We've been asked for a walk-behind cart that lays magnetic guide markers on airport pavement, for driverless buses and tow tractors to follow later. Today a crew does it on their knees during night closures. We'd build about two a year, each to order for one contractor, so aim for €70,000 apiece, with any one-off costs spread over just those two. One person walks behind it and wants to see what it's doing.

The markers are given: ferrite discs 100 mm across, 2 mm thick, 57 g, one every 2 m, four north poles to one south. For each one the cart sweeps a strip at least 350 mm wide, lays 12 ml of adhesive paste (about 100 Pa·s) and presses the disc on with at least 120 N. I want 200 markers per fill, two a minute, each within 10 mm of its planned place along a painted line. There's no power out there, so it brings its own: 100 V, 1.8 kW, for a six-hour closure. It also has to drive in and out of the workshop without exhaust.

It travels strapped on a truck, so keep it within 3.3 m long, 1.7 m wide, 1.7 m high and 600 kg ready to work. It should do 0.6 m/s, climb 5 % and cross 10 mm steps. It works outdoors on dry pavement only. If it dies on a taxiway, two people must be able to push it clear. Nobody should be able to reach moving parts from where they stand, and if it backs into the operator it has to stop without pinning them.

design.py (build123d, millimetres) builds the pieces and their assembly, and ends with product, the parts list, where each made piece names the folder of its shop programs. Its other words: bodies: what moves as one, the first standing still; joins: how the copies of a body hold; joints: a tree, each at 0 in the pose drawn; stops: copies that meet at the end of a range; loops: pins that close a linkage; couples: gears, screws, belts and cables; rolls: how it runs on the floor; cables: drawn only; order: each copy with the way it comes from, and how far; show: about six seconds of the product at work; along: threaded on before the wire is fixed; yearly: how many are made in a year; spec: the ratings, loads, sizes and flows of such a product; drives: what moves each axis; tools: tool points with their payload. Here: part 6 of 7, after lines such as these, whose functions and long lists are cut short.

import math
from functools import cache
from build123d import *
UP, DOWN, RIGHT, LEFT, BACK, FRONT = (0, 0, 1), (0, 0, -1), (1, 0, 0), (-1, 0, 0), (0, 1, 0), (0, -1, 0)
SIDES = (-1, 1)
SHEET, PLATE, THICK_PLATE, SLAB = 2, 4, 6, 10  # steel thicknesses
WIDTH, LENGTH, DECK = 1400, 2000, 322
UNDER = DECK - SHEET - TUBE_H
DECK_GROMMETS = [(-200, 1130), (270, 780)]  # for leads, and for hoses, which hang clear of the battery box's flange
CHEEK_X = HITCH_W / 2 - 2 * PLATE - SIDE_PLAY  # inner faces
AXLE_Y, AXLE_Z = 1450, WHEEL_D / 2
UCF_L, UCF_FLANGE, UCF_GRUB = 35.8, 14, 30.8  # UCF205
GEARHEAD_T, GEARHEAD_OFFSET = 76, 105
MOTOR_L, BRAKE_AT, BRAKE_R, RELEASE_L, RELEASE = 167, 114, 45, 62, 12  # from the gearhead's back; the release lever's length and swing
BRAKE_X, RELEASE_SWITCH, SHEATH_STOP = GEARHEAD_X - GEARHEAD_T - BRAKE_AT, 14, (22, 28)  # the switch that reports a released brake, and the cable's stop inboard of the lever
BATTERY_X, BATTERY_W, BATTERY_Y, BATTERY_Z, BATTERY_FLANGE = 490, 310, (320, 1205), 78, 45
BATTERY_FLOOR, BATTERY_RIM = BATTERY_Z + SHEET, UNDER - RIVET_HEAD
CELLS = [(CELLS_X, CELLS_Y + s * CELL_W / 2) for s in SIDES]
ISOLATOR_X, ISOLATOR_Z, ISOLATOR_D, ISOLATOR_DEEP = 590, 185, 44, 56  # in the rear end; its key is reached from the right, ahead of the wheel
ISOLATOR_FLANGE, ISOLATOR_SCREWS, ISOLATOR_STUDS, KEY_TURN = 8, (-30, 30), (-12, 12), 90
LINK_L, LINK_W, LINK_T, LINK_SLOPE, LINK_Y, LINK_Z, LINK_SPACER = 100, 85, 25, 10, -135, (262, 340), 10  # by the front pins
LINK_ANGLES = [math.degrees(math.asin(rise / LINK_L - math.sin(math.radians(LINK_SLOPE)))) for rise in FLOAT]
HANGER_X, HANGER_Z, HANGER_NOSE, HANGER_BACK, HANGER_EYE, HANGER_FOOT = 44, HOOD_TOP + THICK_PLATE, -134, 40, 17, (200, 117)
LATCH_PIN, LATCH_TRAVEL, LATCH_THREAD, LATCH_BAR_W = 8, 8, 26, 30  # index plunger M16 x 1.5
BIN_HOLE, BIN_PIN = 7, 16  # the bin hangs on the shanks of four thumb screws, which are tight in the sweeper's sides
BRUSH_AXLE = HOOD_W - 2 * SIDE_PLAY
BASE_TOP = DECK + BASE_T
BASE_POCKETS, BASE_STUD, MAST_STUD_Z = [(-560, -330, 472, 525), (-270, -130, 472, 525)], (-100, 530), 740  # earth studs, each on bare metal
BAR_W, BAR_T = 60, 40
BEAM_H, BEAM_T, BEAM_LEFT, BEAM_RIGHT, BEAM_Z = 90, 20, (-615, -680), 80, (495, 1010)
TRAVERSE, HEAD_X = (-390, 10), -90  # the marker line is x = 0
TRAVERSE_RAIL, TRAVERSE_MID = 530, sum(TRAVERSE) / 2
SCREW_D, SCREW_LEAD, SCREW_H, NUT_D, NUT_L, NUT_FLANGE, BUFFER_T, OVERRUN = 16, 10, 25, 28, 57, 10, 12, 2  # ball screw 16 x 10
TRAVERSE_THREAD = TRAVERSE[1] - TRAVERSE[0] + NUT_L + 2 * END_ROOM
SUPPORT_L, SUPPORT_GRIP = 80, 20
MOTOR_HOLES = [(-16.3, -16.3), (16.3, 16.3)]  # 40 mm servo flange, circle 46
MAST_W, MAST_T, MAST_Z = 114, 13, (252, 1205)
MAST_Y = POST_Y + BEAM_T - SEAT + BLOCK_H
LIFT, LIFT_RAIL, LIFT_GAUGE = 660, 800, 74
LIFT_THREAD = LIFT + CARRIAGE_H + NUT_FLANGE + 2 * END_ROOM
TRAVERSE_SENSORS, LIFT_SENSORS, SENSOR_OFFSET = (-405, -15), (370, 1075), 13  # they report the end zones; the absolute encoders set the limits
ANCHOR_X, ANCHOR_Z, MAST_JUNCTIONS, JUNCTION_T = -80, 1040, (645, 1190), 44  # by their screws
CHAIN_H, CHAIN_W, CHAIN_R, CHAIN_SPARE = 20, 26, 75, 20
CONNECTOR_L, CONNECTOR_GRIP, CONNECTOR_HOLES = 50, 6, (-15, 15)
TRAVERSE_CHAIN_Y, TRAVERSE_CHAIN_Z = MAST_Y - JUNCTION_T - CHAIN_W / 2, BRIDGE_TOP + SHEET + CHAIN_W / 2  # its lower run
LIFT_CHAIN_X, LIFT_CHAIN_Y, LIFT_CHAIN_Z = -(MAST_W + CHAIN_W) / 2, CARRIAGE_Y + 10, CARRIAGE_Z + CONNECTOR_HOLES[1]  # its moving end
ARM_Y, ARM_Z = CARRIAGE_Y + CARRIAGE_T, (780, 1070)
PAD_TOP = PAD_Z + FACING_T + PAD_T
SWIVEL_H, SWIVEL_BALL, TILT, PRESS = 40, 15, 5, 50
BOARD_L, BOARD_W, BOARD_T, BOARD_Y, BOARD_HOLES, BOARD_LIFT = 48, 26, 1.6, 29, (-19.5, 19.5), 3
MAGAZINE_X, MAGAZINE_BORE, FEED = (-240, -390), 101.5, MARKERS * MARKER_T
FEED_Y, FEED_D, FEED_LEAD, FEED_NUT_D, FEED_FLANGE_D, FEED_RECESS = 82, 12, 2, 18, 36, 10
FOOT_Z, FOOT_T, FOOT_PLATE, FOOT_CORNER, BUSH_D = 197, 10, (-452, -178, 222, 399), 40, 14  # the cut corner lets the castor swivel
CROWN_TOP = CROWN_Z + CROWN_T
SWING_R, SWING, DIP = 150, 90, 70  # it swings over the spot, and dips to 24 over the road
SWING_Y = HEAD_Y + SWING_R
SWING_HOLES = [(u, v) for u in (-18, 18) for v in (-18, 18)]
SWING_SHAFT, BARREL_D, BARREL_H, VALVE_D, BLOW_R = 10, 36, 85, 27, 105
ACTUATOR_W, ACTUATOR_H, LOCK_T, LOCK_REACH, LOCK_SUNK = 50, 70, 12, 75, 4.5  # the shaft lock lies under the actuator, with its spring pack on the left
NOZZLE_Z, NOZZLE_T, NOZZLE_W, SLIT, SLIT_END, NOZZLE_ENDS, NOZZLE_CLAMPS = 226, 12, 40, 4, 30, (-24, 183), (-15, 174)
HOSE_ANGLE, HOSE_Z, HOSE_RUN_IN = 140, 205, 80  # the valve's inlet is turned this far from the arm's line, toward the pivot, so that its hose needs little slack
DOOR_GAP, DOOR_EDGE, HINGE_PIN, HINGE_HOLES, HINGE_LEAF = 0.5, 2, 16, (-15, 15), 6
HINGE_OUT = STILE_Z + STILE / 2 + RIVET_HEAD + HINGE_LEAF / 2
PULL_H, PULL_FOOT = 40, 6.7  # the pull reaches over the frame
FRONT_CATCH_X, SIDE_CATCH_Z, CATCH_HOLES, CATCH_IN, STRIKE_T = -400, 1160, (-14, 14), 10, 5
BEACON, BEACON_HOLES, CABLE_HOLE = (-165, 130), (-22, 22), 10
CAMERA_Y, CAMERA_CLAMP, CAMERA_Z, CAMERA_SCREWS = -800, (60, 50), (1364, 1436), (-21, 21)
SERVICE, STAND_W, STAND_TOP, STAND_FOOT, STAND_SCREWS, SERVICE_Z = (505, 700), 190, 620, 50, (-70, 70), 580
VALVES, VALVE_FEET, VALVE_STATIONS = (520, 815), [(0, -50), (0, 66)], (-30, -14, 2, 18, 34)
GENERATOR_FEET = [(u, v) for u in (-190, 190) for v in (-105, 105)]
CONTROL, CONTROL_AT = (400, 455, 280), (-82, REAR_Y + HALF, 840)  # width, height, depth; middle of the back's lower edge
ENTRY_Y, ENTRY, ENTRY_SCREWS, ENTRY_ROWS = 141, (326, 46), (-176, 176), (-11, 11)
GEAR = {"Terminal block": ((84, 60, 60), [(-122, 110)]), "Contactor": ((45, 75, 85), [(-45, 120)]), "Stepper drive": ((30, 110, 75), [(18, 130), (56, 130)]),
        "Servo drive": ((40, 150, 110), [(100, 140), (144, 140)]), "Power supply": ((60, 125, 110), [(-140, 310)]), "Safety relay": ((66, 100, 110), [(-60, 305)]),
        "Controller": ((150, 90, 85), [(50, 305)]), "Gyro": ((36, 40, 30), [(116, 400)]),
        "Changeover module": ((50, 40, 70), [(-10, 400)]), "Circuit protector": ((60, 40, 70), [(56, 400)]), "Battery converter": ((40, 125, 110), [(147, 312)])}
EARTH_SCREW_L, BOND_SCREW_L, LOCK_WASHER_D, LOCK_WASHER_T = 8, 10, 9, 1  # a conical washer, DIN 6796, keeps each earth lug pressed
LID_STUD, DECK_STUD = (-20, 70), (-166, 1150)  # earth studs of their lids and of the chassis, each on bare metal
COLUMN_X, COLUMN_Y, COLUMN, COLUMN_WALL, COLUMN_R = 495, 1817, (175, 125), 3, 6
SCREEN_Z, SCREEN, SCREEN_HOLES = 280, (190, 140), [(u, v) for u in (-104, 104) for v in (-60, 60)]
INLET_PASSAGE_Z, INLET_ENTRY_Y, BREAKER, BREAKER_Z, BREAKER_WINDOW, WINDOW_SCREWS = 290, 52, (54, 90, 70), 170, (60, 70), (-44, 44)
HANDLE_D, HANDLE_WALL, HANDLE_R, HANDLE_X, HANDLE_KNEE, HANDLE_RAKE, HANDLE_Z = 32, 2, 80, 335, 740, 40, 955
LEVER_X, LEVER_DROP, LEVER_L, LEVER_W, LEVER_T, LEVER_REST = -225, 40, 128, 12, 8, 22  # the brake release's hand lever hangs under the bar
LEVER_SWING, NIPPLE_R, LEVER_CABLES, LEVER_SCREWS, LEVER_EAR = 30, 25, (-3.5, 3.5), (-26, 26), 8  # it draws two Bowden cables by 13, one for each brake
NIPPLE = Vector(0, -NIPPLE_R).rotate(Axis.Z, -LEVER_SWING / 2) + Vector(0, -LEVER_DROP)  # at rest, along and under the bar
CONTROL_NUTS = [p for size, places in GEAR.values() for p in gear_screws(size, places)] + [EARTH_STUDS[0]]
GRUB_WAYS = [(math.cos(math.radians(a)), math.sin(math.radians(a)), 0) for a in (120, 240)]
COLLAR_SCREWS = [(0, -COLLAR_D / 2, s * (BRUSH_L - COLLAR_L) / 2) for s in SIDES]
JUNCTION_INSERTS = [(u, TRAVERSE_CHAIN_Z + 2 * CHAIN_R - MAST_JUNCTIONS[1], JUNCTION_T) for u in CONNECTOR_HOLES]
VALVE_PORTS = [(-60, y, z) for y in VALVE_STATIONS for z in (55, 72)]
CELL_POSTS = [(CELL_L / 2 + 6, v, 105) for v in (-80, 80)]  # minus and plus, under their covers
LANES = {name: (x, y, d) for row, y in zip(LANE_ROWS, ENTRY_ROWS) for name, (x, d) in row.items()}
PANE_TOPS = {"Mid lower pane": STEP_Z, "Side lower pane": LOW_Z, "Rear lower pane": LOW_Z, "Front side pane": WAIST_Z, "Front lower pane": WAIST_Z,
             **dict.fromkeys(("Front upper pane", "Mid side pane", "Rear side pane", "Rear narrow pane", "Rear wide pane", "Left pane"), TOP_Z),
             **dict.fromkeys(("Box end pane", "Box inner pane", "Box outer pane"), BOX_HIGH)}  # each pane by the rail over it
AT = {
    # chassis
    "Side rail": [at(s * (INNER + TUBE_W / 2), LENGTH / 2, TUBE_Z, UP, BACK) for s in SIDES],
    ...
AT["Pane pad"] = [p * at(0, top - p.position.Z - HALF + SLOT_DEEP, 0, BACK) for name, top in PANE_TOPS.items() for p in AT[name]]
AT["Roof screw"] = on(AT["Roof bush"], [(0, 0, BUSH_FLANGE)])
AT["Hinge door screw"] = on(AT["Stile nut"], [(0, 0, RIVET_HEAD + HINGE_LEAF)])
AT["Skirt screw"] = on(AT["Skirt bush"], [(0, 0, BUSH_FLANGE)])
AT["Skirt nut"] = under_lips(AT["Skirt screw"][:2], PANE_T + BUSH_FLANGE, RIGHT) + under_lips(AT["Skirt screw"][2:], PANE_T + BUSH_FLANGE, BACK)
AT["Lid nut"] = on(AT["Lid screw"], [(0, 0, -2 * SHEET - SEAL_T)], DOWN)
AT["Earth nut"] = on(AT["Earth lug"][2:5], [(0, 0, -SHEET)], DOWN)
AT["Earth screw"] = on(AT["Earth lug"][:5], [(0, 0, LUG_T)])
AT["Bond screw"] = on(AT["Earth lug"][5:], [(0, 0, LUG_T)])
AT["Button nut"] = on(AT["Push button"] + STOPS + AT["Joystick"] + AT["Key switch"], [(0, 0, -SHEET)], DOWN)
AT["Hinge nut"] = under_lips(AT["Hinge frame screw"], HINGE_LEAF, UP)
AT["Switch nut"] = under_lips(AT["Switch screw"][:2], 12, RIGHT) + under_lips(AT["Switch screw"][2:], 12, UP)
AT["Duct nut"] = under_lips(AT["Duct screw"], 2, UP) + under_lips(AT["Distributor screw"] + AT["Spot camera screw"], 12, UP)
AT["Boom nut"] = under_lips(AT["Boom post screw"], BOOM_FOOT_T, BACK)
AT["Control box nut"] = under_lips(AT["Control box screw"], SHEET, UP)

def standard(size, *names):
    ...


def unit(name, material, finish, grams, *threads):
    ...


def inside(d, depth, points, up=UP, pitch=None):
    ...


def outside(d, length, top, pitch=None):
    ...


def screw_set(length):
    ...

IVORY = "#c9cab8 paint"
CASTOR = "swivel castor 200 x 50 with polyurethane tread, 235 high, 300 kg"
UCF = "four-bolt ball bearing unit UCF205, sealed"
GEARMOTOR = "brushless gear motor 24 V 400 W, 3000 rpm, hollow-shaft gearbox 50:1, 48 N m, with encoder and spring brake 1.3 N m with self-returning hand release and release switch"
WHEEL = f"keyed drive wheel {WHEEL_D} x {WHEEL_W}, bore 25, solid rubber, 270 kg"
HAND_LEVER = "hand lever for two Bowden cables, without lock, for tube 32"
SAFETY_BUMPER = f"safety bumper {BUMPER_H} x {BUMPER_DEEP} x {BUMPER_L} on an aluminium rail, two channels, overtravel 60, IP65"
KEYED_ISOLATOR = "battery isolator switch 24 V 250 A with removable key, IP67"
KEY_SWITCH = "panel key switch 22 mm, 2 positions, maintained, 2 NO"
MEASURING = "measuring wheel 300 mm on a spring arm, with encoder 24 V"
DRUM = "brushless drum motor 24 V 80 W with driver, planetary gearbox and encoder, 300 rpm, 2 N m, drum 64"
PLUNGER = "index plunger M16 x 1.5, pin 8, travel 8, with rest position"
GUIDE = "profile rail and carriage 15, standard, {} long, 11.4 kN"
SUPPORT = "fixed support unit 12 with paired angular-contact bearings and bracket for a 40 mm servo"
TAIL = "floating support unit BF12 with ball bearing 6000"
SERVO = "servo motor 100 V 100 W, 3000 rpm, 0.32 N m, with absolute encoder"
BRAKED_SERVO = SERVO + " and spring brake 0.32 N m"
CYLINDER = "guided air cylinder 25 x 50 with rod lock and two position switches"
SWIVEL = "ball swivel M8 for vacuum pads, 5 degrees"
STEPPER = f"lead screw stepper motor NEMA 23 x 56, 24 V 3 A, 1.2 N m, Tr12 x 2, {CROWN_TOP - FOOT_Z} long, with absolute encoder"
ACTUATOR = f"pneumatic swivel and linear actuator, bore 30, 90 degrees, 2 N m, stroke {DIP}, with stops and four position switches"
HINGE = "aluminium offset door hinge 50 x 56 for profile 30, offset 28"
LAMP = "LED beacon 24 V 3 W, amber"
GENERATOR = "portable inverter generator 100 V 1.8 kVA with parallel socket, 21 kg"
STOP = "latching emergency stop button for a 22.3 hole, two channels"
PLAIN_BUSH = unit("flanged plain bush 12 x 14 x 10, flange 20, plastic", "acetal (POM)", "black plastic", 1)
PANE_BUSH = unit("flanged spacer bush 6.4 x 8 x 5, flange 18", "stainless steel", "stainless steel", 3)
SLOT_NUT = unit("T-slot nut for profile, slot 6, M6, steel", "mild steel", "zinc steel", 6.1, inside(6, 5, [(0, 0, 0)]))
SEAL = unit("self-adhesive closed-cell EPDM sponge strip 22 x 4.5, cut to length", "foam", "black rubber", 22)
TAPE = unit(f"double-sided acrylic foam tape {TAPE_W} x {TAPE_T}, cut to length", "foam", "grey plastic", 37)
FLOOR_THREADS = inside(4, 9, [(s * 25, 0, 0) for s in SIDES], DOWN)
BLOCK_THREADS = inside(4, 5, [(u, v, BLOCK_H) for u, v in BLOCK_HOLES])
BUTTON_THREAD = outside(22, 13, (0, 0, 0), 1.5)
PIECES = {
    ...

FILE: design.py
    **standard("ISO7380 M4x10", "Gear screw", "Lip screw, thread lock", "Window screw", "Lid screw", "Trough screw", "Guide screw, thread lock"),
    **standard("ISO7380 M4x12", "Beacon screw"),
    **standard("ISO7380 M6x10", "Hatch screw", "Duct screw", "Control box screw", "Isolator screw, thread lock", "Hitch screw, thread lock"),
    **standard("ISO7380 M6x12", "Drip screw, thread lock"),
    **standard("ISO7380 M6x14", "Hinge frame screw", "Skirt screw", "Post foot screw, thread lock"),
    **standard("ISO7380 M6x16", "Joint screw, thread lock", "Roof screw", "Pin screw, thread lock"),
    **standard("ISO7380 M6x20", "Hitch bolt"),
    **standard("ISO7380 M6x25", "Hinge door screw"),
    **standard("ISO2338 10x30", "Dowel"),
    **standard("ISO4026 M6x5", "Bearing grub screw"),
    **standard("ISO4026 M6x10", "Boom grub screw, thread lock", "Brush grub screw, thread lock"),
    "Deck nut": {"bought": "CLINCH M6"},
    "Box nut": {"bought": "CLINCH M6"},
    "Tray nut": {"bought": "CLINCH M6"},
    "Latch nut": {"bought": "ISO4035 M16x1.5"},
    "Generator nut": {"bought": "ISO7040 M8"},
    "Sensor nut": {"bought": "ISO4035 M8x1"},
    "Roller nut": {"bought": "ISO4032 M6"},
    "Hinge nut": SLOT_NUT,
    "Skirt nut": SLOT_NUT,
    "Switch nut": SLOT_NUT,
    "Duct nut": SLOT_NUT,
    "Boom nut": SLOT_NUT,
    "Control box nut": SLOT_NUT,
    "Rivet nut": unit("blind rivet nut M8, flat head, sheet 0.5-3, steel", "zinc steel", "zinc steel", 7, inside(8, 8, [(0, 0, -8.5)])),
    "Stile nut": unit("blind rivet nut M6, flat head, sheet 0.5-3, steel", "zinc steel", "zinc steel", 4.3, inside(6, 6.5, [(0, 0, -7.5)])),
    "Grommet": unit("rubber grommet 40 x 36 x 2", "rubber EPDM", "black rubber", 4),
    "Column grommet": unit("rubber grommet 25 x 21 x 3", "rubber EPDM", "black rubber", 3),
    "Hood grommet": unit("rubber grommet 13 x 9 x 2", "rubber EPDM", "black rubber", 1),
    "Cord grommet": unit("rubber grommet 20 x 16 x 2", "rubber EPDM", "black rubber", 2),
    "Gear nut": {"bought": "CLINCH M4"},
    "Lid nut": {"bought": "CLINCH M4"},
    "Entry nut": {"bought": "CLINCH M4"},
    "Earth nut": {"bought": "CLINCH M4"},
    "Louvre nut": {"bought": "CLINCH M4"},
    "Connector nut": {"bought": "CLINCH M4"},

    "Battery box washer": unit("large washer ISO7093 M8, 24 x 2", "zinc steel", "zinc steel", 6),
    "Mains gland": unit("cable gland M20 x 1.5, cable 7 to 13 mm, nylon, IP68", "PA6", "black plastic", 9, outside(20, 9, (0, 0, 0), 1.5)),
    "Gland nut": unit("gland lock nut M20 x 1.5", "PA6", "black plastic", 2, inside(20, 6, [(0, 0, 6)], pitch=1.5)),
    "Breaker window": unit("breaker window with clear flap, 3 modules, IP65", "PC", "clear", 60, inside(4, 10, [(0, v, 0) for v in WINDOW_SCREWS], DOWN)),
    **{name: unit(f"button head screw M4 x {length} with captive conical lock washer", "steel", "zinc steel", 1.7, outside(4, length - LOCK_WASHER_T, (0, 0, 0)))
       for name, length in (("Earth screw", EARTH_SCREW_L), ("Bond screw", BOND_SCREW_L))},
    "Earth lug": unit("ring terminal M4 for 4 mm2", "copper", "tin", 1),
    "Skirt bush": PANE_BUSH,
    "Roof bush": PANE_BUSH,
    "Front door tape": TAPE,
    "Side door tape": TAPE | {"grams": 22},
    "Left door tape": TAPE,
    "Boom cap": unit("ribbed plug for tube 20 x 3", "LDPE", "black plastic", 2),
    "Pane pad": unit("foam strip 5 x 150 x 3, self-adhesive", "foam", "black rubber", 0.3),
    "Control seal": SEAL,
    "Operator seal": SEAL | {"grams": 18},
    "Inlet seal": SEAL | {"grams": 12},
    "Louvre": unit("louvre 190 x 66 with filter mat and gasket, IP54", "ASA", "#6a6a6e plastic", 45),
    "Battery strap": {**unit("lashing strap 25 with cam buckle, 250 kg", "fabric", "black plastic", 60), "flexible": True},
    "Bin lip": unit("rubber strip 40 x 2, cut to length", "rubber NBR", "black rubber", 50),
    "Bin screw": unit(f"knurled thumb screw DIN653 M6 x {BIN_PIN}", "stainless steel", "stainless steel", 21, outside(6, BIN_PIN, (0, 0, 0))),
    "Brush shim": unit("laminated shim 8.4 x 20 x 3, peeled to suit", "stainless steel", "stainless steel", 4),
    "Hitch shim": unit("laminated shim 6.4 x 20 x 3, peeled to suit", "stainless steel", "stainless steel", 4.5),
    "Link bush": PLAIN_BUSH,
    "Link spacer": unit("nylon spacer 20 x 12.2 x 10", "PA6", "black plastic", 2),
    "Latch body": unit(PLUNGER, "stainless steel", "stainless steel", 45, outside(16, LATCH_THREAD, (0, 0, 0), 1.5)),
    "Latch plunger": unit(PLUNGER, "stainless steel", "black plastic", 35),
    "Torque bush": unit("rubber-metal bush 10 x 24 x 12, inner sleeve 18 long", "steel", "zinc steel", 28),
    "Eye bolt": unit("eye bolt M8, 140 kg, zinc-plated", "steel", "zinc steel", 50, outside(8, 11, (0, 0, 0))),
    "Castor top": unit(CASTOR, "zinc steel", "zinc steel", 723),
    "Castor fork": unit(CASTOR, "zinc steel", "zinc steel", 1078),
    "Castor wheel": unit(CASTOR, "polyurethane", "#2a2a28 plastic", 1240),
    "Axle bearing housing": unit(UCF, "cast iron", "dark grey paint", 745),
    "Axle bearing ring": unit(UCF, "bearing steel 100Cr6", "bright steel", 86, *[inside(6, 4.4, [(16.85 * u, 16.85 * v, UCF_GRUB)], (u, v, 0)) for u, v, _ in GRUB_WAYS]),
    "Axle key": unit("parallel key DIN6885 A 8 x 7 x 50", "steel C45", "bright steel", 21),
    "Axle washer": unit("shaft end washer 36 x 8.5 x 4", "stainless steel", "stainless steel", 30),
    "Wheel motor": unit(GEARMOTOR, "aluminium", "#2c2e32 paint", 6500),
    "Wheel motor output": unit(GEARMOTOR, "steel", "bright steel", 1250),
    "Brake lever": unit(GEARMOTOR, "steel", "zinc steel", 110),
    "Lever bracket": unit(HAND_LEVER, "aluminium", "black paint", 85, inside(5, 2 * LEVER_EAR - 1, [(0, v, -1) for v in LEVER_SCREWS])),
    "Hand lever": unit(HAND_LEVER, "aluminium", "aluminium", 48),
    "Lever cap": unit("clamp cap for a hand lever, for tube 32", "aluminium", "black paint", 23),
    "Bumper rail": unit(SAFETY_BUMPER, "aluminium", "aluminium", 880),
    "Bumper": unit(SAFETY_BUMPER, "foam", "black rubber", 750),
    "Wheel centre": unit(WHEEL, "aluminium", "dark grey paint", 2050),
    "Tyre": unit(WHEEL, "rubber", "black rubber", 1140),
    "Odometer base": unit(MEASURING, "aluminium", "black paint", 180),
    "Odometer arm": unit(MEASURING, "aluminium", "black paint", 720),
    "Odometer wheel": unit(MEASURING, "aluminium", "aluminium", 110),
    "Battery": unit("sealed AGM lead-acid battery 12 V 50 Ah, size 22NF, for use in any position, with terminal covers", "ABS", "black plastic", 15500),
    "Charger": unit("battery charger 100 V to 24 V 15 A, IP65", "aluminium", "aluminium", 1700, FLOOR_THREADS),
    "Wheel drive": unit("brushless motor driver 24 V 30 A, 45 A peak, with brake output and safe torque off, IP65", "aluminium", "dark grey paint", 700, FLOOR_THREADS),
    "Main contactor": unit("sealed DC contactor 24 V 100 A with mirror contact, IP67", "PBT", "black plastic", 400, FLOOR_THREADS),
    "Main fuse": unit("fuse box with 80 A, 20 A and 10 A fuses, IP67", "PBT", "black plastic", 160, FLOOR_THREADS),
    "Isolator": unit(KEYED_ISOLATOR, "PBT", "black plastic", 190, inside(6, ISOLATOR_FLANGE, [(u, 0, 0) for u in ISOLATOR_SCREWS], DOWN)),
    "Isolator key": unit(KEYED_ISOLATOR, "PA6", "red plastic", 14),
    "Drip cup": unit("disposable cup 60 ml with rim", "PP", "black plastic", 6),
    "Brush motor": unit(DRUM, "steel", "bright steel", 2100, inside(8, 16, [(0, 0, BRUSH_AXLE / 2)]), inside(8, 16, [(0, 0, -BRUSH_AXLE / 2)], DOWN)),
    "Brush drum": unit(DRUM, "stainless steel", "stainless steel", 900),
    "Brush": unit("nylon brush sleeve 156 x 420, bore 64, with two set collars", "PA6", "black plastic", 1000, inside(6, 10, COLLAR_SCREWS, FRONT)),
    "Roller": unit("plain-bore roller 80 x 20, bore 8", "PA6", "black plastic", 105),
    "Roller screw, thread lock": unit("shoulder screw ISO7379 8 x 20, M6", "steel", "zinc steel", 15, outside(6, 11, (0, 0, 0))),
    "Traverse rail": unit(GUIDE.format(TRAVERSE_RAIL), "bearing steel", "ground steel", 770),
    "Traverse block": unit(GUIDE.format(TRAVERSE_RAIL), "bearing steel", "ground steel", 180, BLOCK_THREADS),
    "Lift rail": unit(GUIDE.format(LIFT_RAIL), "bearing steel", "ground steel", 1160),
    "Lift block": unit(GUIDE.format(LIFT_RAIL), "bearing steel", "ground steel", 180, BLOCK_THREADS),
    "Traverse screw": screw_set(TRAVERSE_THREAD)[0],
    "Traverse nut": screw_set(TRAVERSE_THREAD)[1],
    "Lift screw": screw_set(LIFT_THREAD)[0],
    "Lift nut": screw_set(LIFT_THREAD)[1],
    "Screw support": unit(SUPPORT, "aluminium", "black paint", 330, inside(4, 9, [(u, v, -SUPPORT_L) for u, v in MOTOR_HOLES], DOWN)),
    "Support outer rings": unit(SUPPORT, "bearing steel 100Cr6", "bright steel", 35),
    "Support inner rings": unit(SUPPORT, "bearing steel 100Cr6", "bright steel", 20),
    "Lock nut": unit("bearing lock nut M12 x 1", "steel", "blackened steel", 15, inside(12, 12, [(0, 0, -22)], pitch=1)),
    "Coupling": unit("clamp-type disc coupling 26 x 30, bores 8 and 10, 2 N m", "aluminium", "aluminium", 35),
    "Tail support": unit(TAIL, "steel", "blackened steel", 260),
    "Tail outer ring": unit(TAIL, "bearing steel 100Cr6", "bright steel", 13),
    "Tail inner ring": unit(TAIL, "bearing steel 100Cr6", "bright steel", 6),
    "Tail circlip": {**unit("circlip DIN471 10 x 1", "spring steel", "blackened steel", 0.4), "flexible": True},
    "Buffer": unit("urethane buffer ring 28 x 19 x 12", "TPU", "#c87828 plastic", 5),
    "Traverse servo motor": unit(SERVO, "aluminium", "black paint", 370),
    "Traverse servo rotor": unit(SERVO, "steel", "bright steel", 130),
    "Lift servo motor": unit(BRAKED_SERVO, "aluminium", "black paint", 570),
    "Lift servo rotor": unit(BRAKED_SERVO, "steel", "bright steel", 130),
    "End sensor": unit("inductive sensor M8 x 1 for all metals, 3 mm, 24 V", "brass", "nickel", 15, outside(8, 28, (0, 0, 28), pitch=1)),
    "Junction box": unit("plug and hose junction box", "PA6", "#b49a7c plastic", 220, inside(4, 8, JUNCTION_INSERTS)),
    "Load button": unit("hold-to-run push button in a box, two channels", "PA6", "yellow plastic", 110),
    "Chain connector": unit(f"energy chain {CHAIN_H} x {CHAIN_W}, bend radius R{CHAIN_R}: end connector with strain relief", "PA6", "black plastic", 20),
    "Head junction box": unit("plug and hose junction box, small", "PA6", "#b49a7c plastic", 130),
    "Ejector": unit("vacuum ejector with filter and vacuum switch, 24 V", "PBT", "#b87430 plastic", 110),
    "Press cylinder": unit(CYLINDER, "aluminium", "aluminium", 850),
    "Press rod": unit(CYLINDER, "steel", "bright steel", 700, inside(8, 12, [(0, 0, 0)], DOWN)),
    "Swivel socket": unit(SWIVEL, "stainless steel", "stainless steel", 140, outside(8, 10, (0, 0, SWIVEL_H - SWIVEL_BALL + 10))),
    "Swivel ball": unit(SWIVEL, "stainless steel", "stainless steel", 40, outside(8, 13, (0, 0, -SWIVEL_BALL))),
    "Pad fitting": unit("push-in fitting M5, 4 mm hose", "brass", "nickel", 4, outside(5, 4, (0, 0, 0))),
    "Board spacer": unit("nylon spacer 6 x 3.2 x 3", "PA6", "white plastic", 0.1),
    "Feed stepper motor": unit(STEPPER, "laminated steel", "black paint", 620),
    "Feed screw": unit(STEPPER, "stainless steel 304", "rolled steel", 540, outside(FEED_D, CROWN_TOP - FOOT_Z - 14, (0, 0, -2), pitch=FEED_LEAD)),
    "Feed nut": unit(STEPPER, "bronze", "brass", 55, inside(FEED_D, 24, [(0, 0, 19)], pitch=FEED_LEAD)),
    "Feed bush": PLAIN_BUSH,
    "Guide bush": PLAIN_BUSH,
    "Marker stack": {**unit("200 surface magnetic markers 100 x 2", "bonded ferrite", "#34343a plastic", 11400), "prop": True},
    "Stack sensor": unit("laser photoelectric sensor 24 V with background suppression", "PBT", "black plastic", 12),
    "Swing actuator": unit(ACTUATOR, "aluminium", "aluminium", 520, inside(5, 12, [(u, v, 0) for u, v in SWING_HOLES]), inside(4, 11, [(u, v, -ACTUATOR_H) for u, v in SWING_HOLES], DOWN)),
    "Shaft lock": unit("spring-applied clamping unit for a 10 mm shaft, released by air at 3 bar, holds 350 N and 1.5 N m", "aluminium", "black paint", 210),
    "Dip piston": unit(ACTUATOR, "aluminium", "aluminium", 75),
    "Swing shaft": unit(ACTUATOR, "steel", "bright steel", 150),
    "Adhesive valve": unit("air-operated metering valve, 12 ml a shot, with nozzle of bore 8 and suck-back", "stainless steel", "dark grey paint", 450),
    "Blow nozzle": unit("air nozzle M8 with push-in fitting", "brass", "nickel", 30, outside(8, NOZZLE_T, (0, 0, 0))),
    "Hinge frame leaf": unit(HINGE, "aluminium", "aluminium", 48),
    "Hinge door leaf": unit(HINGE, "aluminium", "aluminium", 22),
    "Lid hinge pin": unit("weld-on lift-off hinge 10 x 40, pin half", "mild steel", IVORY, 22),
    "Lid hinge socket": unit("weld-on lift-off hinge 10 x 40, socket half", "mild steel", IVORY, 11),
    "Door switch": unit("magnetic door catch with coded safety switch, 60 N, 2 NC", "PA6", "black plastic", 50),
    "Door strike": unit("strike plate for magnetic door catch", "steel", "zinc steel", 27, inside(4, STRIKE_T, [(u, CATCH_IN, DOOR_GAP) for u in CATCH_HOLES])),
    "Door pull": unit(f"finger pull 50 mm, {PULL_H} high", "PA6", "black plastic", 45),
    "Wiring duct": unit("slotted wiring duct 40 x 40", "PVC", "#3c3c40 plastic", 190),
    "Sensor distributor": unit("sensor and actuator distributor, 8 sockets, 24 V", "PBT", "grey plastic", 150),
    "Beacon base": unit(LAMP, "PC", "black plastic", 60, inside(4, 9, [(u, 0, 0) for u in BEACON_HOLES], DOWN), inside(60, 7, [(0, 0, 18)], pitch=1.5)),
    "Beacon lens": unit(LAMP, "PC", "#e0a010 plastic", 70, outside(60, 6, (0, 0, 18), 1.5)),
    "Line camera": unit("line camera 24 V in a weatherproof housing, IP66", "aluminium", "#50565c paint", 600, inside(6, 18, [(u, 0, 0) for u in CAMERA_SCREWS])),
    "Spot camera": unit("small network camera 24 V with wide lens and lamp, IP54", "aluminium", "black paint", 180),
    "Compressor": unit("oil-free piston compressor 100 V 400 W, 7 bar", "aluminium", "#5a5852 paint", 7200),
    "Air receiver": unit("air receiver 10 l, 10 bar, with pressure switch, safety valve and automatic drain", "steel", "#8496a8 paint", 5200),
    "Adhesive pot": unit("pressure pot 8 l with regulator and 7 kg of adhesive", "stainless steel", "stainless steel", 11500),
    "Air service unit": unit("air service unit G1/4: dump valve 24 V, filter-regulator, mist separator", "aluminium", "#8c90a0 paint", 1100, inside(6, 12, [(u, 0, 0) for u in STAND_SCREWS], BACK)),
    "Valve terminal": unit("valve terminal 24 V: three 5/2 and four 3/2 valves, one station with a regulator", "aluminium", "aluminium", 900),
    "Generator shell": unit(GENERATOR, "PP", "#901824 plastic", 17400),
    "Generator outlet cover": unit(GENERATOR, "PP", "#202228 plastic", 1300),
    "Generator silencer cover": unit(GENERATOR, "PP", "#202228 plastic", 1300),
    "Generator base": unit(GENERATOR, "PP", "#202228 plastic", 1000, *[outside(8, 16, (u, v, 0)) for u, v in GENERATOR_FEET]),
    "Fuel cap": unit(GENERATOR, "PP", "black plastic", 50),
    "Starter grip": unit(GENERATOR, "PP", "grey plastic", 50),
    "Terminal block": unit("terminal block with fuses and earth bar, 100 V 30 A", "PA6", "grey plastic", 300),
    "Contactor": unit("four-pole contactor 100 V 20 A with mirror contact, coil 24 V", "PBT", "grey plastic", 350),
    "Stepper drive": unit("closed-loop stepper driver 24 V 4 A with safe torque off", "aluminium", "black paint", 280),
    "Servo drive": unit("servo driver 100 V 100 W, 5 A peak, with brake output and safe torque off", "PC", "dark grey plastic", 800),
    "Power supply": unit("power supply 100 V to 24 V 20 A, adjustable", "aluminium", "aluminium", 1200),
    "Safety relay": unit("programmable safety relay 24 V, with ten two-channel inputs and eight safe outputs", "PA6", "yellow plastic", 480),
    "Controller": unit("programmable controller 24 V with motion, analogue and counter inputs and a network switch", "PC", "dark grey plastic", 750),
    "Gyro": unit("heading gyro 24 V", "aluminium", "aluminium", 90),
    "Changeover module": unit("diode changeover module for two 24 V supplies, 10 A", "PA6", "grey plastic", 120),
    "Battery converter": unit("DC/DC converter 18 to 36 V in, 24 V 10 A out, adjustable, with remote on and low-voltage cut-off", "aluminium", "aluminium", 760),
    "Circuit protector": unit("electronic circuit protector 24 V, eight channels of 2 A, with remote on", "PA6", "grey plastic", 150),
    "Leakage breaker": unit("earth-leakage breaker 100 V 30 A, 30 mA", "PBT", "grey plastic", 300),
    "Cable entry": unit(f"cable entry frame with {len(LANES)} sealing grips, IP54", "PA6", "black plastic", 240),
    "Touch panel": unit("touch panel 8.4 inch, 24 V, IP65, with display of a network camera", "PC", "black plastic", 1100, inside(4, 7, [(u, v, 0) for u, v in SCREEN_HOLES], DOWN)),
    "Push button": unit("push button 22 mm, 1 NO", "PA6", "green plastic", 35, BUTTON_THREAD),
    "Emergency stop button": unit(STOP, "PA6", "yellow plastic", 42, BUTTON_THREAD),
    "Emergency stop head": unit(STOP, "PA6", "red plastic", 14),
    "Joystick": unit("two-axis joystick 22 mm with two-channel enabling switch", "PA6", "black plastic", 80, BUTTON_THREAD),
    "Key switch": unit(KEY_SWITCH, "PA6", "black plastic", 42, BUTTON_THREAD),
    "Switch key": unit(KEY_SWITCH, "zinc alloy", "chrome", 24),
    "Button nut": unit("fixing ring M22 x 1.5", "PA6", "grey plastic", 4, inside(22, 6, [(0, 0, 6)], pitch=1.5)),
}
PIECES["Upper beam"]["threads"] = inside(8, BEAM_T, [(x, 0, -SENSOR_OFFSET) for x in TRAVERSE_SENSORS], FRONT, 1)
PIECES["Mast"]["threads"] = inside(8, MAST_T, [(0, 0, z) for z in LIFT_SENSORS], FRONT, 1)


# ---------------------------------------------------------------- what moves as one, and what is joined
def every(*names):
    return [f"{name}-{k + 1}" for name in names for k in range(len(AT[name]))]


def some(name, *numbers):
    return [f"{name}-{k}" for k in numbers]


def share(k, parts, *names):
    """The k-th of equal shares of each piece's copies."""
    return [copy for name in names for size in [len(AT[name]) // parts] for copy in every(name)[k * size:(k + 1) * size]]


def place(copy):
    name, _, number = copy.rpartition("-")
    return Plane(AT[name][int(number) - 1])


def pairs(kind, first, second):
    """Joins copy by copy; a single second copy takes them all."""
    return [[a, b, kind] for a, b in zip(first, second * len(first) if len(second) == 1 else second)]


HANDS, SLIDES, DOOR_NAMES = ("left", "right"), ("traverse", "lift"), ("front door", "side door", "left door")
DOOR_FRAMES = [[hinge, *every(f"{name.capitalize()} rail"), free]
               for name, hinge, free in zip(DOOR_NAMES, ("Hinge stile-1", "Side hinge stile-1", "Hinge stile-2"), ("Free stile-1", "Side free stile-1", "Free stile-2"))]
CROSS_RAILS = every("Cross rail", "Rear rail")
BODIES = {"chassis": every("Deck")}
for k, hand in enumerate(HANDS):
    BODIES[f"{hand} wheel"] = (share(k, 2, "Axle", "Wheel spacer", "Bearing sleeve", "Gearhead spacer", "Wheel motor output", "Wheel centre", "Tyre") + share(k, 4, "Bearing grub screw") + share(k + 2, 4, "Bearing grub screw")
                               + [copy for name in ("Axle bearing ring", "Axle key", "Axle washer", "Axle screw, thread lock") for copy in some(name, k + 1, k + 3)])
    BODIES[f"{hand} brake release"] = share(k, 2, "Brake lever")
    BODIES[("lower link", "upper link")[k]] = share(k, 2, "Sweeper link", "Link bush")
    BODIES[f"{hand} castor"] = share(k, 2, "Castor fork")
    BODIES[f"{hand} castor wheel"] = share(k, 2, "Castor wheel")
    BODIES[f"{hand} roller"] = share(k, 2, "Roller")
    BODIES[f"{SLIDES[k]} screw"] = every(f"{SLIDES[k].title()} screw", f"{SLIDES[k].title()} servo rotor") + share(k, 2, "Support inner rings", "Tail inner ring", "Tail circlip", "Lock nut", "Coupling")
    BODIES[f"platform {k + 1}"] = share(k, 2, "Platform", "Guide bush", "Feed nut", "Feed nut screw", "Marker stack")
    BODIES[f"feed screw {k + 1}"] = share(k, 2, "Feed screw")
for k, name in enumerate(DOOR_NAMES):
    BODIES[name] = every(name.capitalize(), f"{name.capitalize()} tape") + DOOR_FRAMES[k] + share(k, 3, "Hinge door leaf", "Stile nut", "Hinge door screw", "Door pull", "Pull screw", "Door strike")
BODIES |= {
    "hand lever": every("Hand lever"),
    "isolator key": every("Isolator key"),
    "switch key": every("Switch key"),
    "odometer arm": every("Odometer arm"),
    "odometer wheel": every("Odometer wheel"),
    "sweeper": every("Sweeper hood", "Sweeper side", "Hanger foot", "Sweeper hanger", "Latch bar", "Hanger pin", "Dirt bin", "Bin end", "Bin lip", "Bin screw", "Hood grommet", "Brush motor",
                     "Brush shim", "Brush screw, thread lock", "Roller screw, thread lock", "Roller nut") + some("Pin screw, thread lock", 1, 2, 3, 4),
    "latch": every("Latch plunger"),
    "brush": every("Brush drum", "Brush", "Brush grub screw, thread lock"),
    "mast": every("Mast", "Mast screw", "Traverse block", "Traverse nut", "Nut housing", "Housing screw", "Lift rail", "Lift rail screw", "Lift servo motor") + share(0, 2, "Nut screw")
    + share(1, 2, "Screw support", "Support outer rings", "Support screw", "Tail support", "Tail outer ring", "Tail screw", "Servo screw", "End sensor", "Sensor nut")
    + some("Buffer", 2, 4) + some("Junction box", 2, 3) + some("Junction screw", 3, 4, 5, 6) + ["Earth lug-7", "Bond screw-2"]
    + every("Chain guide", "Guide screw, thread lock") + some("Chain connector", 2, 3) + some("Connector screw", 3, 4, 5, 6) + some("Connector nut", 3, 4),
    "head": every("Lift carriage", "Carriage screw", "Lift block", "Lift nut", "Head arm", "Arm screw", "Head junction box", "Ejector", "Ejector screw", "Press cylinder", "Cylinder screw")
    + share(1, 2, "Nut screw") + some("Junction screw", 7, 8) + share(3, 4, "Chain connector", "Connector screw"),
    "ram": every("Press rod", "Swivel socket"),
    "pad": every("Swivel ball", "Vacuum pad", "Pad facing", "Pad fitting", "Board spacer", "Polarity board", "Board screw"),
    "dip piston": every("Dip piston"),
    "nozzle": every("Swing shaft", "Nozzle arm", "Nozzle clamp screw", "Adhesive valve", "Blow nozzle"),
}

CASE_SIDES = every("Control left side", "Control right side", "Operator side", "Inlet side")
JOINS = [
    # MIG fillet welds on the frame; the three cases are seam-welded tight, other sheet is stitch-welded
    *[[cross, side, "weld"] for cross in CROSS_RAILS for side in every("Side rail")],
    *pairs("weld", every("Horn"), every("Side rail")), *pairs("weld", every("Horn", "Hitch cheek", "Castor plate"), ["Cross rail-1"]),
    *pairs("weld", every("Rail cap"), 2 * every("Side rail") + every("Horn")), *pairs("weld", every("Castor plate"), every("Side rail")),
    *[[plate, cross, "weld"] for plate in every("Inner drive plate", "Outer drive plate") for cross in some("Cross rail", 4, 5)],
    *[[bar, cross, "weld"] for k, name in enumerate(("Long bearer", "Short bearer")) for bar in every(name) for cross in CROSS_RAILS[4 + k:6 + k]],
    ["Odometer plate-1", "Cross rail-5", "weld"],
    *pairs("weld", every("Tie eye"), some("Horn", 1, 1, 2, 2) + every("Side rail")), *pairs("weld", some("Tie eye", 2, 4), every("Side rail")),
    *pairs("weld", every("Side rail", "Cross rail", "Rear rail", "Plinth wall", "Plinth side", "Generator tray", "Corner pad"), every("Deck")), *pairs("weld", every("Plinth wall"), every("Plinth side")),
    *pairs("weld", every("Battery end", "Battery rear end", "Battery stop"), every("Battery box")), *pairs("weld", every("Sweeper side", "Hanger foot"), every("Sweeper hood")),
    *pairs("weld", every("Sweeper hanger"), every("Hanger foot")), *pairs("weld", every("Sweeper hanger"), every("Latch bar")), *pairs("weld", every("Bin end"), every("Dirt bin")),
    *pairs("weld", every("Control right side", "Control left side"), every("Control shell")), *pairs("weld", every("Operator side", "Column head"), every("Operator shell")),
    *pairs("weld", every("Inlet side"), every("Inlet shell")), *pairs("weld", every("Column foot", "Column head", "Inlet shell"), every("Column")),
    *pairs("weld", every("Handle foot", "Console end"), every("Handle")), *pairs("weld", every("Console end"), every("Console")),
    *pairs("weld", every("Lid hinge pin"), ["Operator side-2"]), *pairs("weld", every("Lid hinge socket"), every("Operator lid")),
    *[[stile, rail, "weld"] for hinge, *rails, free in DOOR_FRAMES for stile in (hinge, free) for rail in rails],
    *[[copy, f"{name.capitalize()} tape-1", "glue"] for name, frame in zip(DOOR_NAMES, DOOR_FRAMES) for copy in frame + every(name.capitalize())],
    # clinch nuts, bushes and plugs are pressed in; they are drawn at the size of their holes
    *pairs("press", every("Deck nut"), every("Deck")), *pairs("press", every("Box nut"), every("Battery box")), *pairs("press", every("Feed bush"), every("Magazine foot")),
    *pairs("press", every("Gear nut")[:len(CONTROL_NUTS)], every("Control shell")), *pairs("press", every("Gear nut")[len(CONTROL_NUTS):], every("Inlet shell")),
    *pairs("press", every("Lid nut"), [side for side in CASE_SIDES for _ in SIDES]), *pairs("press", every("Entry nut"), every("Control shell")),
    *pairs("press", every("Earth nut"), every("Control lid", "Inlet lid", "Deck")), *pairs("press", every("Guide bush"), some("Platform", 1, 1, 1, 1, 2, 2, 2, 2)),
    *pairs("press", every("Tray nut"), some("Generator tray", 1, 1, 1, 1, 2, 2, 2, 2)), *pairs("press", every("Louvre nut"), [side for side in CASE_SIDES[:2] for _ in range(4)]),
    *pairs("press", every("Connector nut"), 2 * every("Chain trough") + 2 * every("Chain guide")), *pairs("press", every("Link bush"), some("Sweeper link", 1, 1, 1, 1, 2, 2, 2, 2)),
    *pairs("press", every("Torque bush"), every("Torque arm")), *pairs("press", every("Dowel"), 3 * every("Outer post", "Motor post", "Tail post")),
    *pairs("press", every("Boom cap"), every("Boom")), *pairs("glue", every("Pane pad"), every(*PANE_TOPS)), ["Bin lip-1", "Dirt bin-1", "glue"],
    *pairs("glue", every("Control seal", "Operator seal", "Inlet seal"), every("Control lid", "Operator lid", "Inlet lid")),
    *pairs("tie", every("Battery strap"), every("Battery")),
    *pairs("crimp", every("Rivet nut"), some("Cross rail", 2, 3) + some("Side rail", 2, 2) + 3 * every("Rear rail")),
    *pairs("crimp", every("Stile nut"), [frame[0] for frame in DOOR_FRAMES for _ in range(4)]),
    *pairs("press", every("Tail inner ring"), every("Traverse screw", "Lift screw")), *pairs("snap", every("Tail circlip"), every("Traverse screw", "Lift screw")),
    *pairs("clamp", every("Coupling"), every("Traverse screw", "Lift screw")), *pairs("clamp", every("Coupling"), every("Traverse servo rotor", "Lift servo rotor")),
    *pairs("clamp", every("Swing shaft", "Adhesive valve"), every("Nozzle arm")), *pairs("clamp", every("Lever bracket", "Lever cap"), every("Handle")),
    *pairs("glue", every("Buffer"), every("Support outer rings", "Tail outer ring")),
    ["Pad facing-1", "Vacuum pad-1", "glue"],  # silicone adhesive
    *pairs("rests", every("Marker stack"), every("Platform")), ["Drip cup-1", "Drip bracket-1", "rests"],
    *pairs("rests", some("Bin end", 1, 2, 1, 2), every("Bin screw")),
]


def joint(name, kind, base, copy, axis, span=None, point=(0, 0, 0), moves=None, **more):
    """A joint through a point of the named copy."""
    return {"name": name, "type": kind, "on": base, "moves": moves or name, "at": [round(v, 3) for v in place(copy).from_local_coords(point)], "axis": axis, **({"range": span} if span else {}), **more}


JOINTS = [
    *[joint(f"{hand} wheel", "hinge", "chassis", f"Tyre-{k}", RIGHT) for k, hand in enumerate(HANDS, 1)],
    *[joint(f"{hand} castor", "hinge", "chassis", f"Castor fork-{k}", UP) for k, hand in enumerate(HANDS, 1)],
    *[joint(f"{hand} castor wheel", "hinge", f"{hand} castor", f"Castor wheel-{k}", RIGHT) for k, hand in enumerate(HANDS, 1)],
    # A dead cart is pushed with the hand lever held. Its cables draw both releases inward, and the brakes fall as soon as it is let go
    joint("hand lever", "hinge", "chassis", "Hand lever-1", FRONT, [0, LEVER_SWING], (0, 0, -LEVER_DROP), holds_by="hand"),
    *[joint(f"{hand} brake release", "hinge", "chassis", f"Brake lever-{k}", way, [0, RELEASE]) for k, hand, way in zip((1, 2), HANDS, (DOWN, UP))],
    joint("isolator key", "hinge", "chassis", "Isolator key-1", BACK, [0, KEY_TURN], holds_by=["Isolator-1", "Isolator key-1"]),
    joint("switch key", "hinge", "chassis", "Switch key-1", UP, [0, KEY_TURN], holds_by=["Key switch-1", "Switch key-1"]),
    joint("float", "hinge", "chassis", "Hitch pin-1", RIGHT, [round(angle + LINK_SLOPE, 2) for angle in LINK_ANGLES], (0, 0, CHEEK_X), "lower link", holds_by="load"),
    joint("upper link", "hinge", "chassis", "Hitch pin-2", RIGHT, point=(0, 0, CHEEK_X)),
    joint("sweeper", "hinge", "lower link", "Hanger pin-1", RIGHT, point=(0, 0, HANGER_X)),
    joint("latch", "slide", "chassis", "Latch plunger-1", BACK, [0, LATCH_TRAVEL], holds_by=["Latch body-1", "Latch plunger-1"]),
    *[joint(f"{hand} roller", "hinge", "sweeper", f"Roller-{k}", RIGHT) for k, hand in enumerate(HANDS, 1)],
    # A spring in its base keeps the measuring wheel on the road, and lets it sink as far into a dip
    joint("odometer arm", "hinge", "chassis", "Odometer arm-1", RIGHT, [0, 10], holds_by=["Odometer base-1", "Odometer arm-1"]),
    joint("odometer wheel", "hinge", "odometer arm", "Odometer wheel-1", RIGHT),
    joint("brush", "hinge", "sweeper", "Brush-1", RIGHT),
    joint("traverse", "slide", "chassis", "Traverse nut-1", RIGHT, [x - HEAD_X for x in TRAVERSE], moves="mast"),
    joint("traverse screw", "hinge", "chassis", "Traverse screw-1", RIGHT),
    joint("lift", "slide", "mast", "Lift nut-1", UP, [-LIFT, 0], moves="head"),
    joint("lift screw", "hinge", "mast", "Lift screw-1", UP),
    joint("press", "slide", "head", "Press rod-1", DOWN, [0, PRESS], moves="ram"),
    # Both studs of the swivel are set with thread lock. Only hose and lead keep the pad from turning further
    joint("pad", "ball", "ram", "Swivel ball-1", UP, {"tilt": [-TILT, TILT], "lean": [-TILT, TILT], "turn": [-TILT, TILT]}),
    *[joint(f"magazine {k}", "slide", "chassis", f"Feed nut-{k}", UP, [0, FEED], moves=f"platform {k}") for k in (1, 2)],
    *[joint(f"feed screw {k}", "hinge", "chassis", f"Feed screw-{k}", UP) for k in (1, 2)],
    joint("dip", "slide", "chassis", "Dip piston-1", DOWN, [0, DIP], moves="dip piston", after={"swing": SWING}),
    joint("swing", "hinge", "dip piston", "Swing shaft-1", DOWN, [0, SWING], moves="nozzle"),
    # Each door swings by hand, and its magnetic catch holds it shut
    *[joint(name, "hinge", "chassis", f"Hinge frame leaf-{2 * k + 1}", UP, [0, 180], (0, 0, HINGE_OUT), holds_by="hand") for k, name in enumerate(DOOR_NAMES)],
]

DRIVES = [
    *[{"joint": f"{hand} wheel", "by": share(k, 2, "Wheel motor", "Wheel motor output"), "rated": 48, "peak": 72, "speed": 360, "brake": True} for k, hand in enumerate(HANDS)],
    {"joint": "traverse", "by": every("Traverse servo motor", "Traverse servo rotor"), "rated": 180, "peak": 540, "speed": 300},
    {"joint": "lift", "by": every("Lift servo motor", "Lift servo rotor"), "rated": 180, "peak": 540, "speed": 400, "brake": True},
    {"joint": "press", "by": every("Press cylinder", "Press rod"), "rated": 150, "peak": 150, "speed": 100, "brake": True},  # at 3.1 bar; the brake is its rod lock
    # The magazines' screws lock themselves; a full stack weighs 112 N
    *[{"joint": f"magazine {k + 1}", "by": share(k, 2, "Feed stepper motor", "Feed screw"), "rated": 250, "peak": 400, "speed": 20} for k in (0, 1)],
    # The brake of dip and swing is the shaft lock; the nozzle weighs 10 N
    {"joint": "dip", "by": every("Swing actuator", "Dip piston"), "rated": 300, "peak": 300, "speed": 200, "brake": True},
    {"joint": "swing", "by": every("Dip piston", "Swing shaft"), "rated": 2, "peak": 2, "speed": 90, "brake": True},
    {"joint": "brush", "by": every("Brush motor", "Brush drum"), "rated": 2, "peak": 4, "speed": 1800},
]

COUPLES = [
    *[{"follows": f"{name} screw", "drive": name, "ratio": -360 / SCREW_LEAD, "between": every(f"{name.title()} screw", f"{name.title()} nut"), "unit": True} for name in SLIDES],
    *[{"follows": f"feed screw {k}", "drive": f"magazine {k}", "ratio": -360 / FEED_LEAD, "between": [f"Feed screw-{k}", f"Feed nut-{k}"], "unit": True} for k in (1, 2)],
    *[{"follows": f"{hand} brake release", "drive": "hand lever", "ratio": RELEASE / LEVER_SWING, "cable": True} for hand in HANDS],
]

# ---------------------------------------------------------------- cables and hoses
BLACK, EARTH, GREY, RED, BLUE, ORANGE, WHITE = "black rubber", "#78b028 plastic", "#55585c plastic", "#b02018 plastic", "#3070c0 plastic", "#d87820 plastic", "#e4e4dc plastic"
BRAID = "stainless steel"
BEND = 4  # usual bend radius, in diameters


def cable(d, finish, *route):
    """A cable by its corners, which are rounded. A body's name puts the corners after it on that body."""
    body, corners = "chassis", []
    for item in route:
        if isinstance(item, str):
            body = item
        else:
            corners.append((body, Vector(item)))
    legs = [q - p for (_, p), (_, q) in zip(corners, corners[1:])]
    turns = [0, *[math.tan(math.radians(a.get_angle(b)) / 2) for a, b in zip(legs, legs[1:])], 0]
    room = [(leg.length - 1) / max(a + b, 0.01) for leg, a, b in zip(legs, turns, turns[1:])]
    through = [(*corners[0], legs[0])]
    for k in range(1, len(legs)):
        (body, p), back = corners[k], min(BEND * d, room[k - 1], room[k]) * turns[k]
        through += [(body, p - legs[k - 1].normalized() * back, legs[k - 1]), (body, p + legs[k].normalized() * back, legs[k])]
    through.append((*corners[-1], legs[-1]))
    return {"d": d, "finish": finish, "through": [[body, [round(v, 2) for v in p], [round(v, 4) for v in way.normalized()]] for body, p, way in through]}


ON_DECK, UNDER_RAILS = DECK + 5.5, UNDER - 13
LANE_X = {name: CONTROL_AT[0] + x for name, (x, _, _) in LANES.items()}


def gear_face(name, x, z):
    """A terminal on the front of a unit in the control box."""
    return (x, CONTROL_AT[1] + SHEET + GEAR[name][0][2], z)


def lead(lane, source, z, finish, low, *route):
    """Leaves a unit in the control box, drops through its grip to the height low, and goes on along the route."""
    x, y, start = LANE_X[lane], CONTROL_AT[1] + ENTRY_Y + LANES[lane][1], gear_face(source, LANE_X[lane], z)
    out = [(x, y, z)] if y - start[1] > 30 else [(x, y + 40, z), (x, y + 40, 920), (x, y, 875)]
    return cable(LANES[lane][2], finish, start, *out, (x, y, low), *route)


def jumper(a, b, out, d=3, finish=BLUE):
    return cable(d, finish, gear_face(*a), (a[1], out, a[2]), (b[1], out, b[2]), gear_face(*b))


def strap(d, finish, a, b, top):
    """Joins two terminals that look up."""
    return cable(d, finish, a, (*a[:2], top), (*b[:2], top), b)


def through_deck(k, u, v, high, low):
    x, y = DECK_GROMMETS[k]
    return [(x + u, y + v, high), (x + u, y + v, low)]


def to_anchor(k, x, z, side):
    """Forward under the cabinet's right wall, up in front of the tail post and into the bridge's junction box."""
    y, top = (35, 42.5, 49, 55, 61, 67)[k], 1080 - 10 * k
    return [(x, 640, z), (x, 420, z), (side[0], 360, side[1]), (side[0], y, side[1]), (55, y, 405), (55, y, top), (-4, y, top), (-26, 78, top), (ANCHOR_X + 36, 78, top)]


def hose(port, *route, finish=BLUE):
    x, y, z = VALVE_PORTS[port]
    start = (VALVES[0] + x, VALVES[1] + y, DECK + z)
    return cable(6, finish, start, (route[0], *start[1:]), *route[1:])


def socket(y, z, *route):
    return cable(4, GREY, (38, y, z), *route)

def off_valve(away):
    """A point on the axis of the adhesive valve's inlet."""
    return tuple(Vector(SWING_R, SWING_Y, HOSE_Z) + Vector(VALVE_D / 2 + away, 0).rotate(Axis.Z, HOSE_ANGLE))


def chain_bend(fixed, moving, furthest):
    """Where an energy chain turns, measured toward its bend: from its two ends, and the furthest that the moving one goes the other way."""
    return fixed + CHAIN_SPARE + (moving - furthest) / 2 + CONNECTOR_L / 2 + CHAIN_R


TERMINAL_Y, TERMINAL_Z = 1052, 135
MINUS, PLUS = [[(x + u, y + v, BATTERY_FLOOR + z) for x, y in CELLS] for u, v, z in CELL_POSTS]
POST_Z = MINUS[0][2]
TRAVERSE_BEND = -chain_bend(-TRAVERSE_MID, -HEAD_X, -TRAVERSE[1])
LIFT_BEND = chain_bend(LIFT_CHAIN_Z - LIFT / 2, LIFT_CHAIN_Z, LIFT_CHAIN_Z - LIFT)
RUN_Z, RUN_X = (TRAVERSE_CHAIN_Z, TRAVERSE_CHAIN_Z + 2 * CHAIN_R), (HEAD_X + LIFT_CHAIN_X - 2 * CHAIN_R, HEAD_X + LIFT_CHAIN_X)  # each chain's fixed and moving run
HEAD_BACK, BOARD_TOP = ARM_Y + BAR_T + 44, PAD_TOP + BOARD_LIFT + BOARD_T
BRAKE_Y = AXLE_Y + GEARHEAD_OFFSET
RELEASE_EYE, RELEASE_PLUG, NIPPLE_Z = BRAKE_Y + RELEASE_L, BRAKE_Y - BRAKE_R - RELEASE_SWITCH, HANDLE_Z + NIPPLE.Y
STUD_IN, STUD_OUT = [(ISOLATOR_X - u, BATTERY_Y[1] - SHEET / 2 - ISOLATOR_DEEP, ISOLATOR_Z) for u in ISOLATOR_STUDS]

# Supply rails
#   100 V AC, 30 A: two 1.8 kVA generators, each through its own parallel lead with touch-proof plugs (18 A) > earth-leakage breaker > mains lead (3 x 3.5 mm2, with earth) > terminal block and its fuses.
#     It feeds the compressor (4 A, through its pressure switch), the charger (5 A), the power supply (6 A) and, through the contactor, both servo drives (5 A peak each).
#   24 V power, 20 A: power supply > the terminal block's fuses > stepper drives (4 A each) and, through the contactor, brush motor (4.5 A).
#   24 V control, 8 A: power supply, set to 24.5 V, or with the generators off the batteries (10 A fuse, "battery" lead) through the converter, set to 23.5 V > changeover module > circuit protector (2 A a branch)
#     > safety relay with its coils; controller with gyro and spot camera; touch panel; valves; head; sensors, beacon and camera; odometer. So the rail stays within 23 to 24 V, and the cart drives on its batteries alone.
#     The console's key switch ("key" lead) turns converter and circuit protector on; the converter drops out when the batteries fall to 22 V.
#   24 V traction, 80 A: two 12 V 50 Ah batteries in series > keyed isolator > main fuse > main contactor > two wheel drives (45 A peak each, 16 mm2). The charger comes in at the fuse box, through 20 A.
#     With the isolator's key out, nothing hangs on the batteries.
# Loads and inputs
#   Wheel motors, their brakes and encoders: wheel drives, one hybrid lead each; the "wheels" lead brings their bus from the controller.
#   Traverse motor and encoder: servo drive 1, "traverse" lead. Lift motor, brake and encoder: servo drive 2, "lift" lead, traverse chain.
#   Feed motors and encoders: stepper drives, "feed" leads. Brush motor: its own driver, started by the controller, "sweeper" lead. Odometer: controller's counter, "odometer" lead.
#   End sensors, press switches, vacuum switch, polarity board: controller's inputs, "head" lead, both chains.
#   Stack sensors, swing and dip switches, beacon, camera: distributor, "sensors" lead. Valves: controller's outputs, "valves" lead. Touch panel, push buttons and joystick: controller, "panel" and "joystick" leads.
#   Spot camera: its picture goes through the "camera" lead and the controller's network switch to the touch panel.
# Safety: these go to the safety relay on two channels, and not through the controller: the stop buttons ("operator" and "console" leads), the three door switches and the load button ("doors" lead),
#   the joystick's enabling switch ("enable" lead), the rear bumper ("bumper" lead) and both brakes' release switches ("brakes" lead).
#   A stop button or an open door takes the torque off both servo drives, the steppers and the wheels ("stop" lead) by their safe torque off, so that the brakes fall, and dumps the air ("dump" lead).
#   A stop button also opens the contactor and the main contactor. The relay reads both mirror contacts back, and doesn't start again with a welded one.
#   The wheels have torque only while the enabling switch is held, the bumper is free and neither brake is released by hand. The controller asks for head and nozzle up besides.
#   The wheel drives limit reverse to 0.25 m/s, from which the cart stands in 39 mm down a 5 % slope, within the bumper's 60. After a touch, the enabling switch is pressed anew.
#   With the front door open, the magazines alone run while the load button is held: each press sinks the platforms by a handful of discs, at 20 mm/s.
# Earth: the generators' frames, inlet box with column, control box, both lids, the chassis and the module base each have a wire to the earth conductor.
#   Compressor, charger and both servo motors have it in their leads, and the mast takes it from the lift lead.
# Air: compressor (7 bar) > receiver with its drain > dump valve and regulator (5 bar) > valve terminal > swing, dip, adhesive valve, blow nozzle, press (3.1 bar), rod lock and ejector.
#   The terminal's gallery feeds the pot's regulator (4 bar). At 100 Pa s the pot refills the metering valve through its hose in 8 s, while the cart moves on; the valve's piston lays 12 ml in 1 s.
#   The gallery also holds the nozzle's shaft lock open. It shuts under 3 bar, long before the dip piston, which needs 0.2 bar to carry the nozzle, lets go.
#   The compressor's hot discharge hose and the adhesive's hose are PTFE, smooth inside and convoluted outside, in a stainless braid, with screwed ends: 200 C, 40 bar, least bend radii 20 and 40.
#   The other air hoses are push-in tube.
# Each lead is drawn as one cord, and so is each energy chain with its leads and four 4 mm hoses. The ties that hold leads and hoses to rails and posts are left out
CABLES = [
    # generators and mains; the spare length of the two parallel leads is tied up on the column
    cable(10, BLACK, (0.5, 1495, 625), (70, 1495, 625), (70, 1640, 400), (590, 1728, 400), (590, 1728, 700), (690, 1728, 700), (690, 1728, 400), (634.5, 1789, 400), (634.5, 1789, 530), (634.5, 1803, 580), (634.5, 1803, 605)),
    cable(10, BLACK, (164.5, 1455, 625), (100, 1455, 625), (100, 1660, 414), (600, 1742, 414), (600, 1742, 680), (692, 1742, 680), (692, 1742, 385), (634.5, 1845, 385), (634.5, 1845, 530), (634.5, 1831, 580), (634.5, 1831, 605)),
    lead("mains", "Terminal block", 935, BLACK, ON_DECK, (LANE_X["mains"], 1746, ON_DECK), (372, 1746, 345), (372, COLUMN_Y, 370.3), (525, COLUMN_Y, 370.3), (525, COLUMN_Y, 770), (625, COLUMN_Y, 770), (625, COLUMN_Y, 695)),
    lead("compressor", "Terminal block", 935, BLACK, 680, (LANE_X["compressor"], 1130, 680), (100, 1130, 592), (155, 1130, 592)),
    cable(8, BLACK, (155, 1108, 578), (122, 1108, 578), (122, 800, 470), (168, 770, 420), (168, 725, 420)),
    lead("charger", "Terminal block", 935, BLACK, 470, *through_deck(0, -6, 6, 380, 290), (346, 1136, 290), (346, 1136, 229), (346, 480, 229), (490, 342, 229), (490, 342, 145)),
    cable(3, EARTH, (612, 1790, 625), (612, 1775, 625), (612, 1775, 545), (586.7, 1787, 530), (586.7, 1787, 556)),
    cable(3, EARTH, (635, 1844, 625), (635, 1860, 625), (635, 1860, 520), (673.3, 1837, 505), (673.3, 1837, 536)),
    lead("earth", "Terminal block", 935, EARTH, DECK + 2.2, (DECK_STUD[0], DECK_STUD[1] + 14, DECK + 2.2)),
    lead("bond", "Terminal block", 945, EARTH, 360, (-120, 1080, 360), (BASE_STUD[0], 590, 372), (BASE_STUD[0], 562, BASE_TOP + 2.2), (BASE_STUD[0], BASE_STUD[1] + 14, BASE_TOP + 2.2)),
    cable(3, EARTH, "mast", (HEAD_X, MAST_Y - 2.2, MAST_STUD_Z - 14), (HEAD_X, MAST_Y - 2.2, MAST_JUNCTIONS[0] + 45)),
    # inside the control box
    cable(3, EARTH, (-222, 1105, 980), (-222, 1105, 992), (-222, 1074.2, 1008), (-222, 1074.2, 1021)),
    cable(3, EARTH, gear_face("Terminal block", -187, 925), (-187, 1160, 925), (-187, 1160, 870), (-187, 1300, 862), (-102, 1345.8, 862), (-102, 1345.8, 896)),
    jumper(("Terminal block", -170, 970), ("Contactor", -144, 985), 1185, 4, BLACK), jumper(("Terminal block", -240, 970), ("Power supply", -242, 1100), 1215, 4, BLACK),
    jumper(("Contactor", -127, 985), ("Servo drive", 6, 1040), 1262, 4, BLACK), jumper(("Servo drive", 22, 1040), ("Servo drive", 48, 1036), 1228, 4, BLACK),
    jumper(("Power supply", -222, 1100), ("Terminal block", -205, 970), 1215, 4, RED), jumper(("Power supply", -222, 1200), ("Changeover module", -108, 1245), 1215, 4, RED),
    jumper(("Changeover module", -84, 1250), ("Circuit protector", -48, 1250), 1170, 4, RED), jumper(("Circuit protector", -38, 1230), ("Safety relay", -152, 1180), 1205, 3, RED),
    jumper(("Circuit protector", -22, 1230), ("Controller", -22, 1178), 1185, 3, RED), jumper(("Terminal block", -187, 970), ("Stepper drive", -73, 1005), 1280, 4, RED),
    jumper(("Safety relay", -121, 1140), ("Stepper drive", -73, 985), 1255), jumper(("Stepper drive", -57, 992), ("Stepper drive", -18, 992), 1172),
    jumper(("Terminal block", -196, 952), ("Contactor", -140, 952), 1178, 4, RED), jumper(("Contactor", -118, 936), ("Terminal block", -205, 944), 1186, 4, RED),
    jumper(("Controller", -78, 1106), ("Terminal block", -222, 955), 1250),
    jumper(("Stepper drive", -55, 1012), ("Stepper drive", -18, 1012), 1172, 4, RED), jumper(("Safety relay", -124, 1160), ("Controller", -96, 1160), 1210),
    jumper(("Safety relay", -123, 1104), ("Contactor", -112, 985), 1205), jumper(("Controller", 36, 1178), ("Gyro", 36, 1250), 1185),
    jumper(("Controller", 14, 1112), ("Servo drive", 14, 1048), 1205), jumper(("Controller", 28, 1150), ("Servo drive", 56, 1048), 1215),
    jumper(("Controller", -64, 1112), ("Stepper drive", -64, 1018), 1180), jumper(("Controller", -26, 1112), ("Stepper drive", -28, 1020), 1184),
    jumper(("Battery converter", 60, 1200), ("Changeover module", -74, 1230), 1200, 4, RED), jumper(("Battery converter", 78, 1205), ("Circuit protector", -4, 1250), 1210),
    jumper(("Safety relay", -132, 1172), ("Servo drive", 4, 1022), 1290), jumper(("Safety relay", -122, 1186), ("Servo drive", 47, 1022), 1300),  # safe torque off
    jumper(("Contactor", -131, 970), ("Safety relay", -131, 1130), 1270),  # mirror contact
    # operator's box and console
    lead("operator", "Safety relay", 1120, GREY, ON_DECK, (LANE_X["operator"], 1746, 341), (372, 1746, 356), (372, COLUMN_Y - 4, 379.5), (475, COLUMN_Y - 4, 379.5), (475, COLUMN_Y - 4, 1130), (390, 1800, 1195), (390, 1840, 1195)),
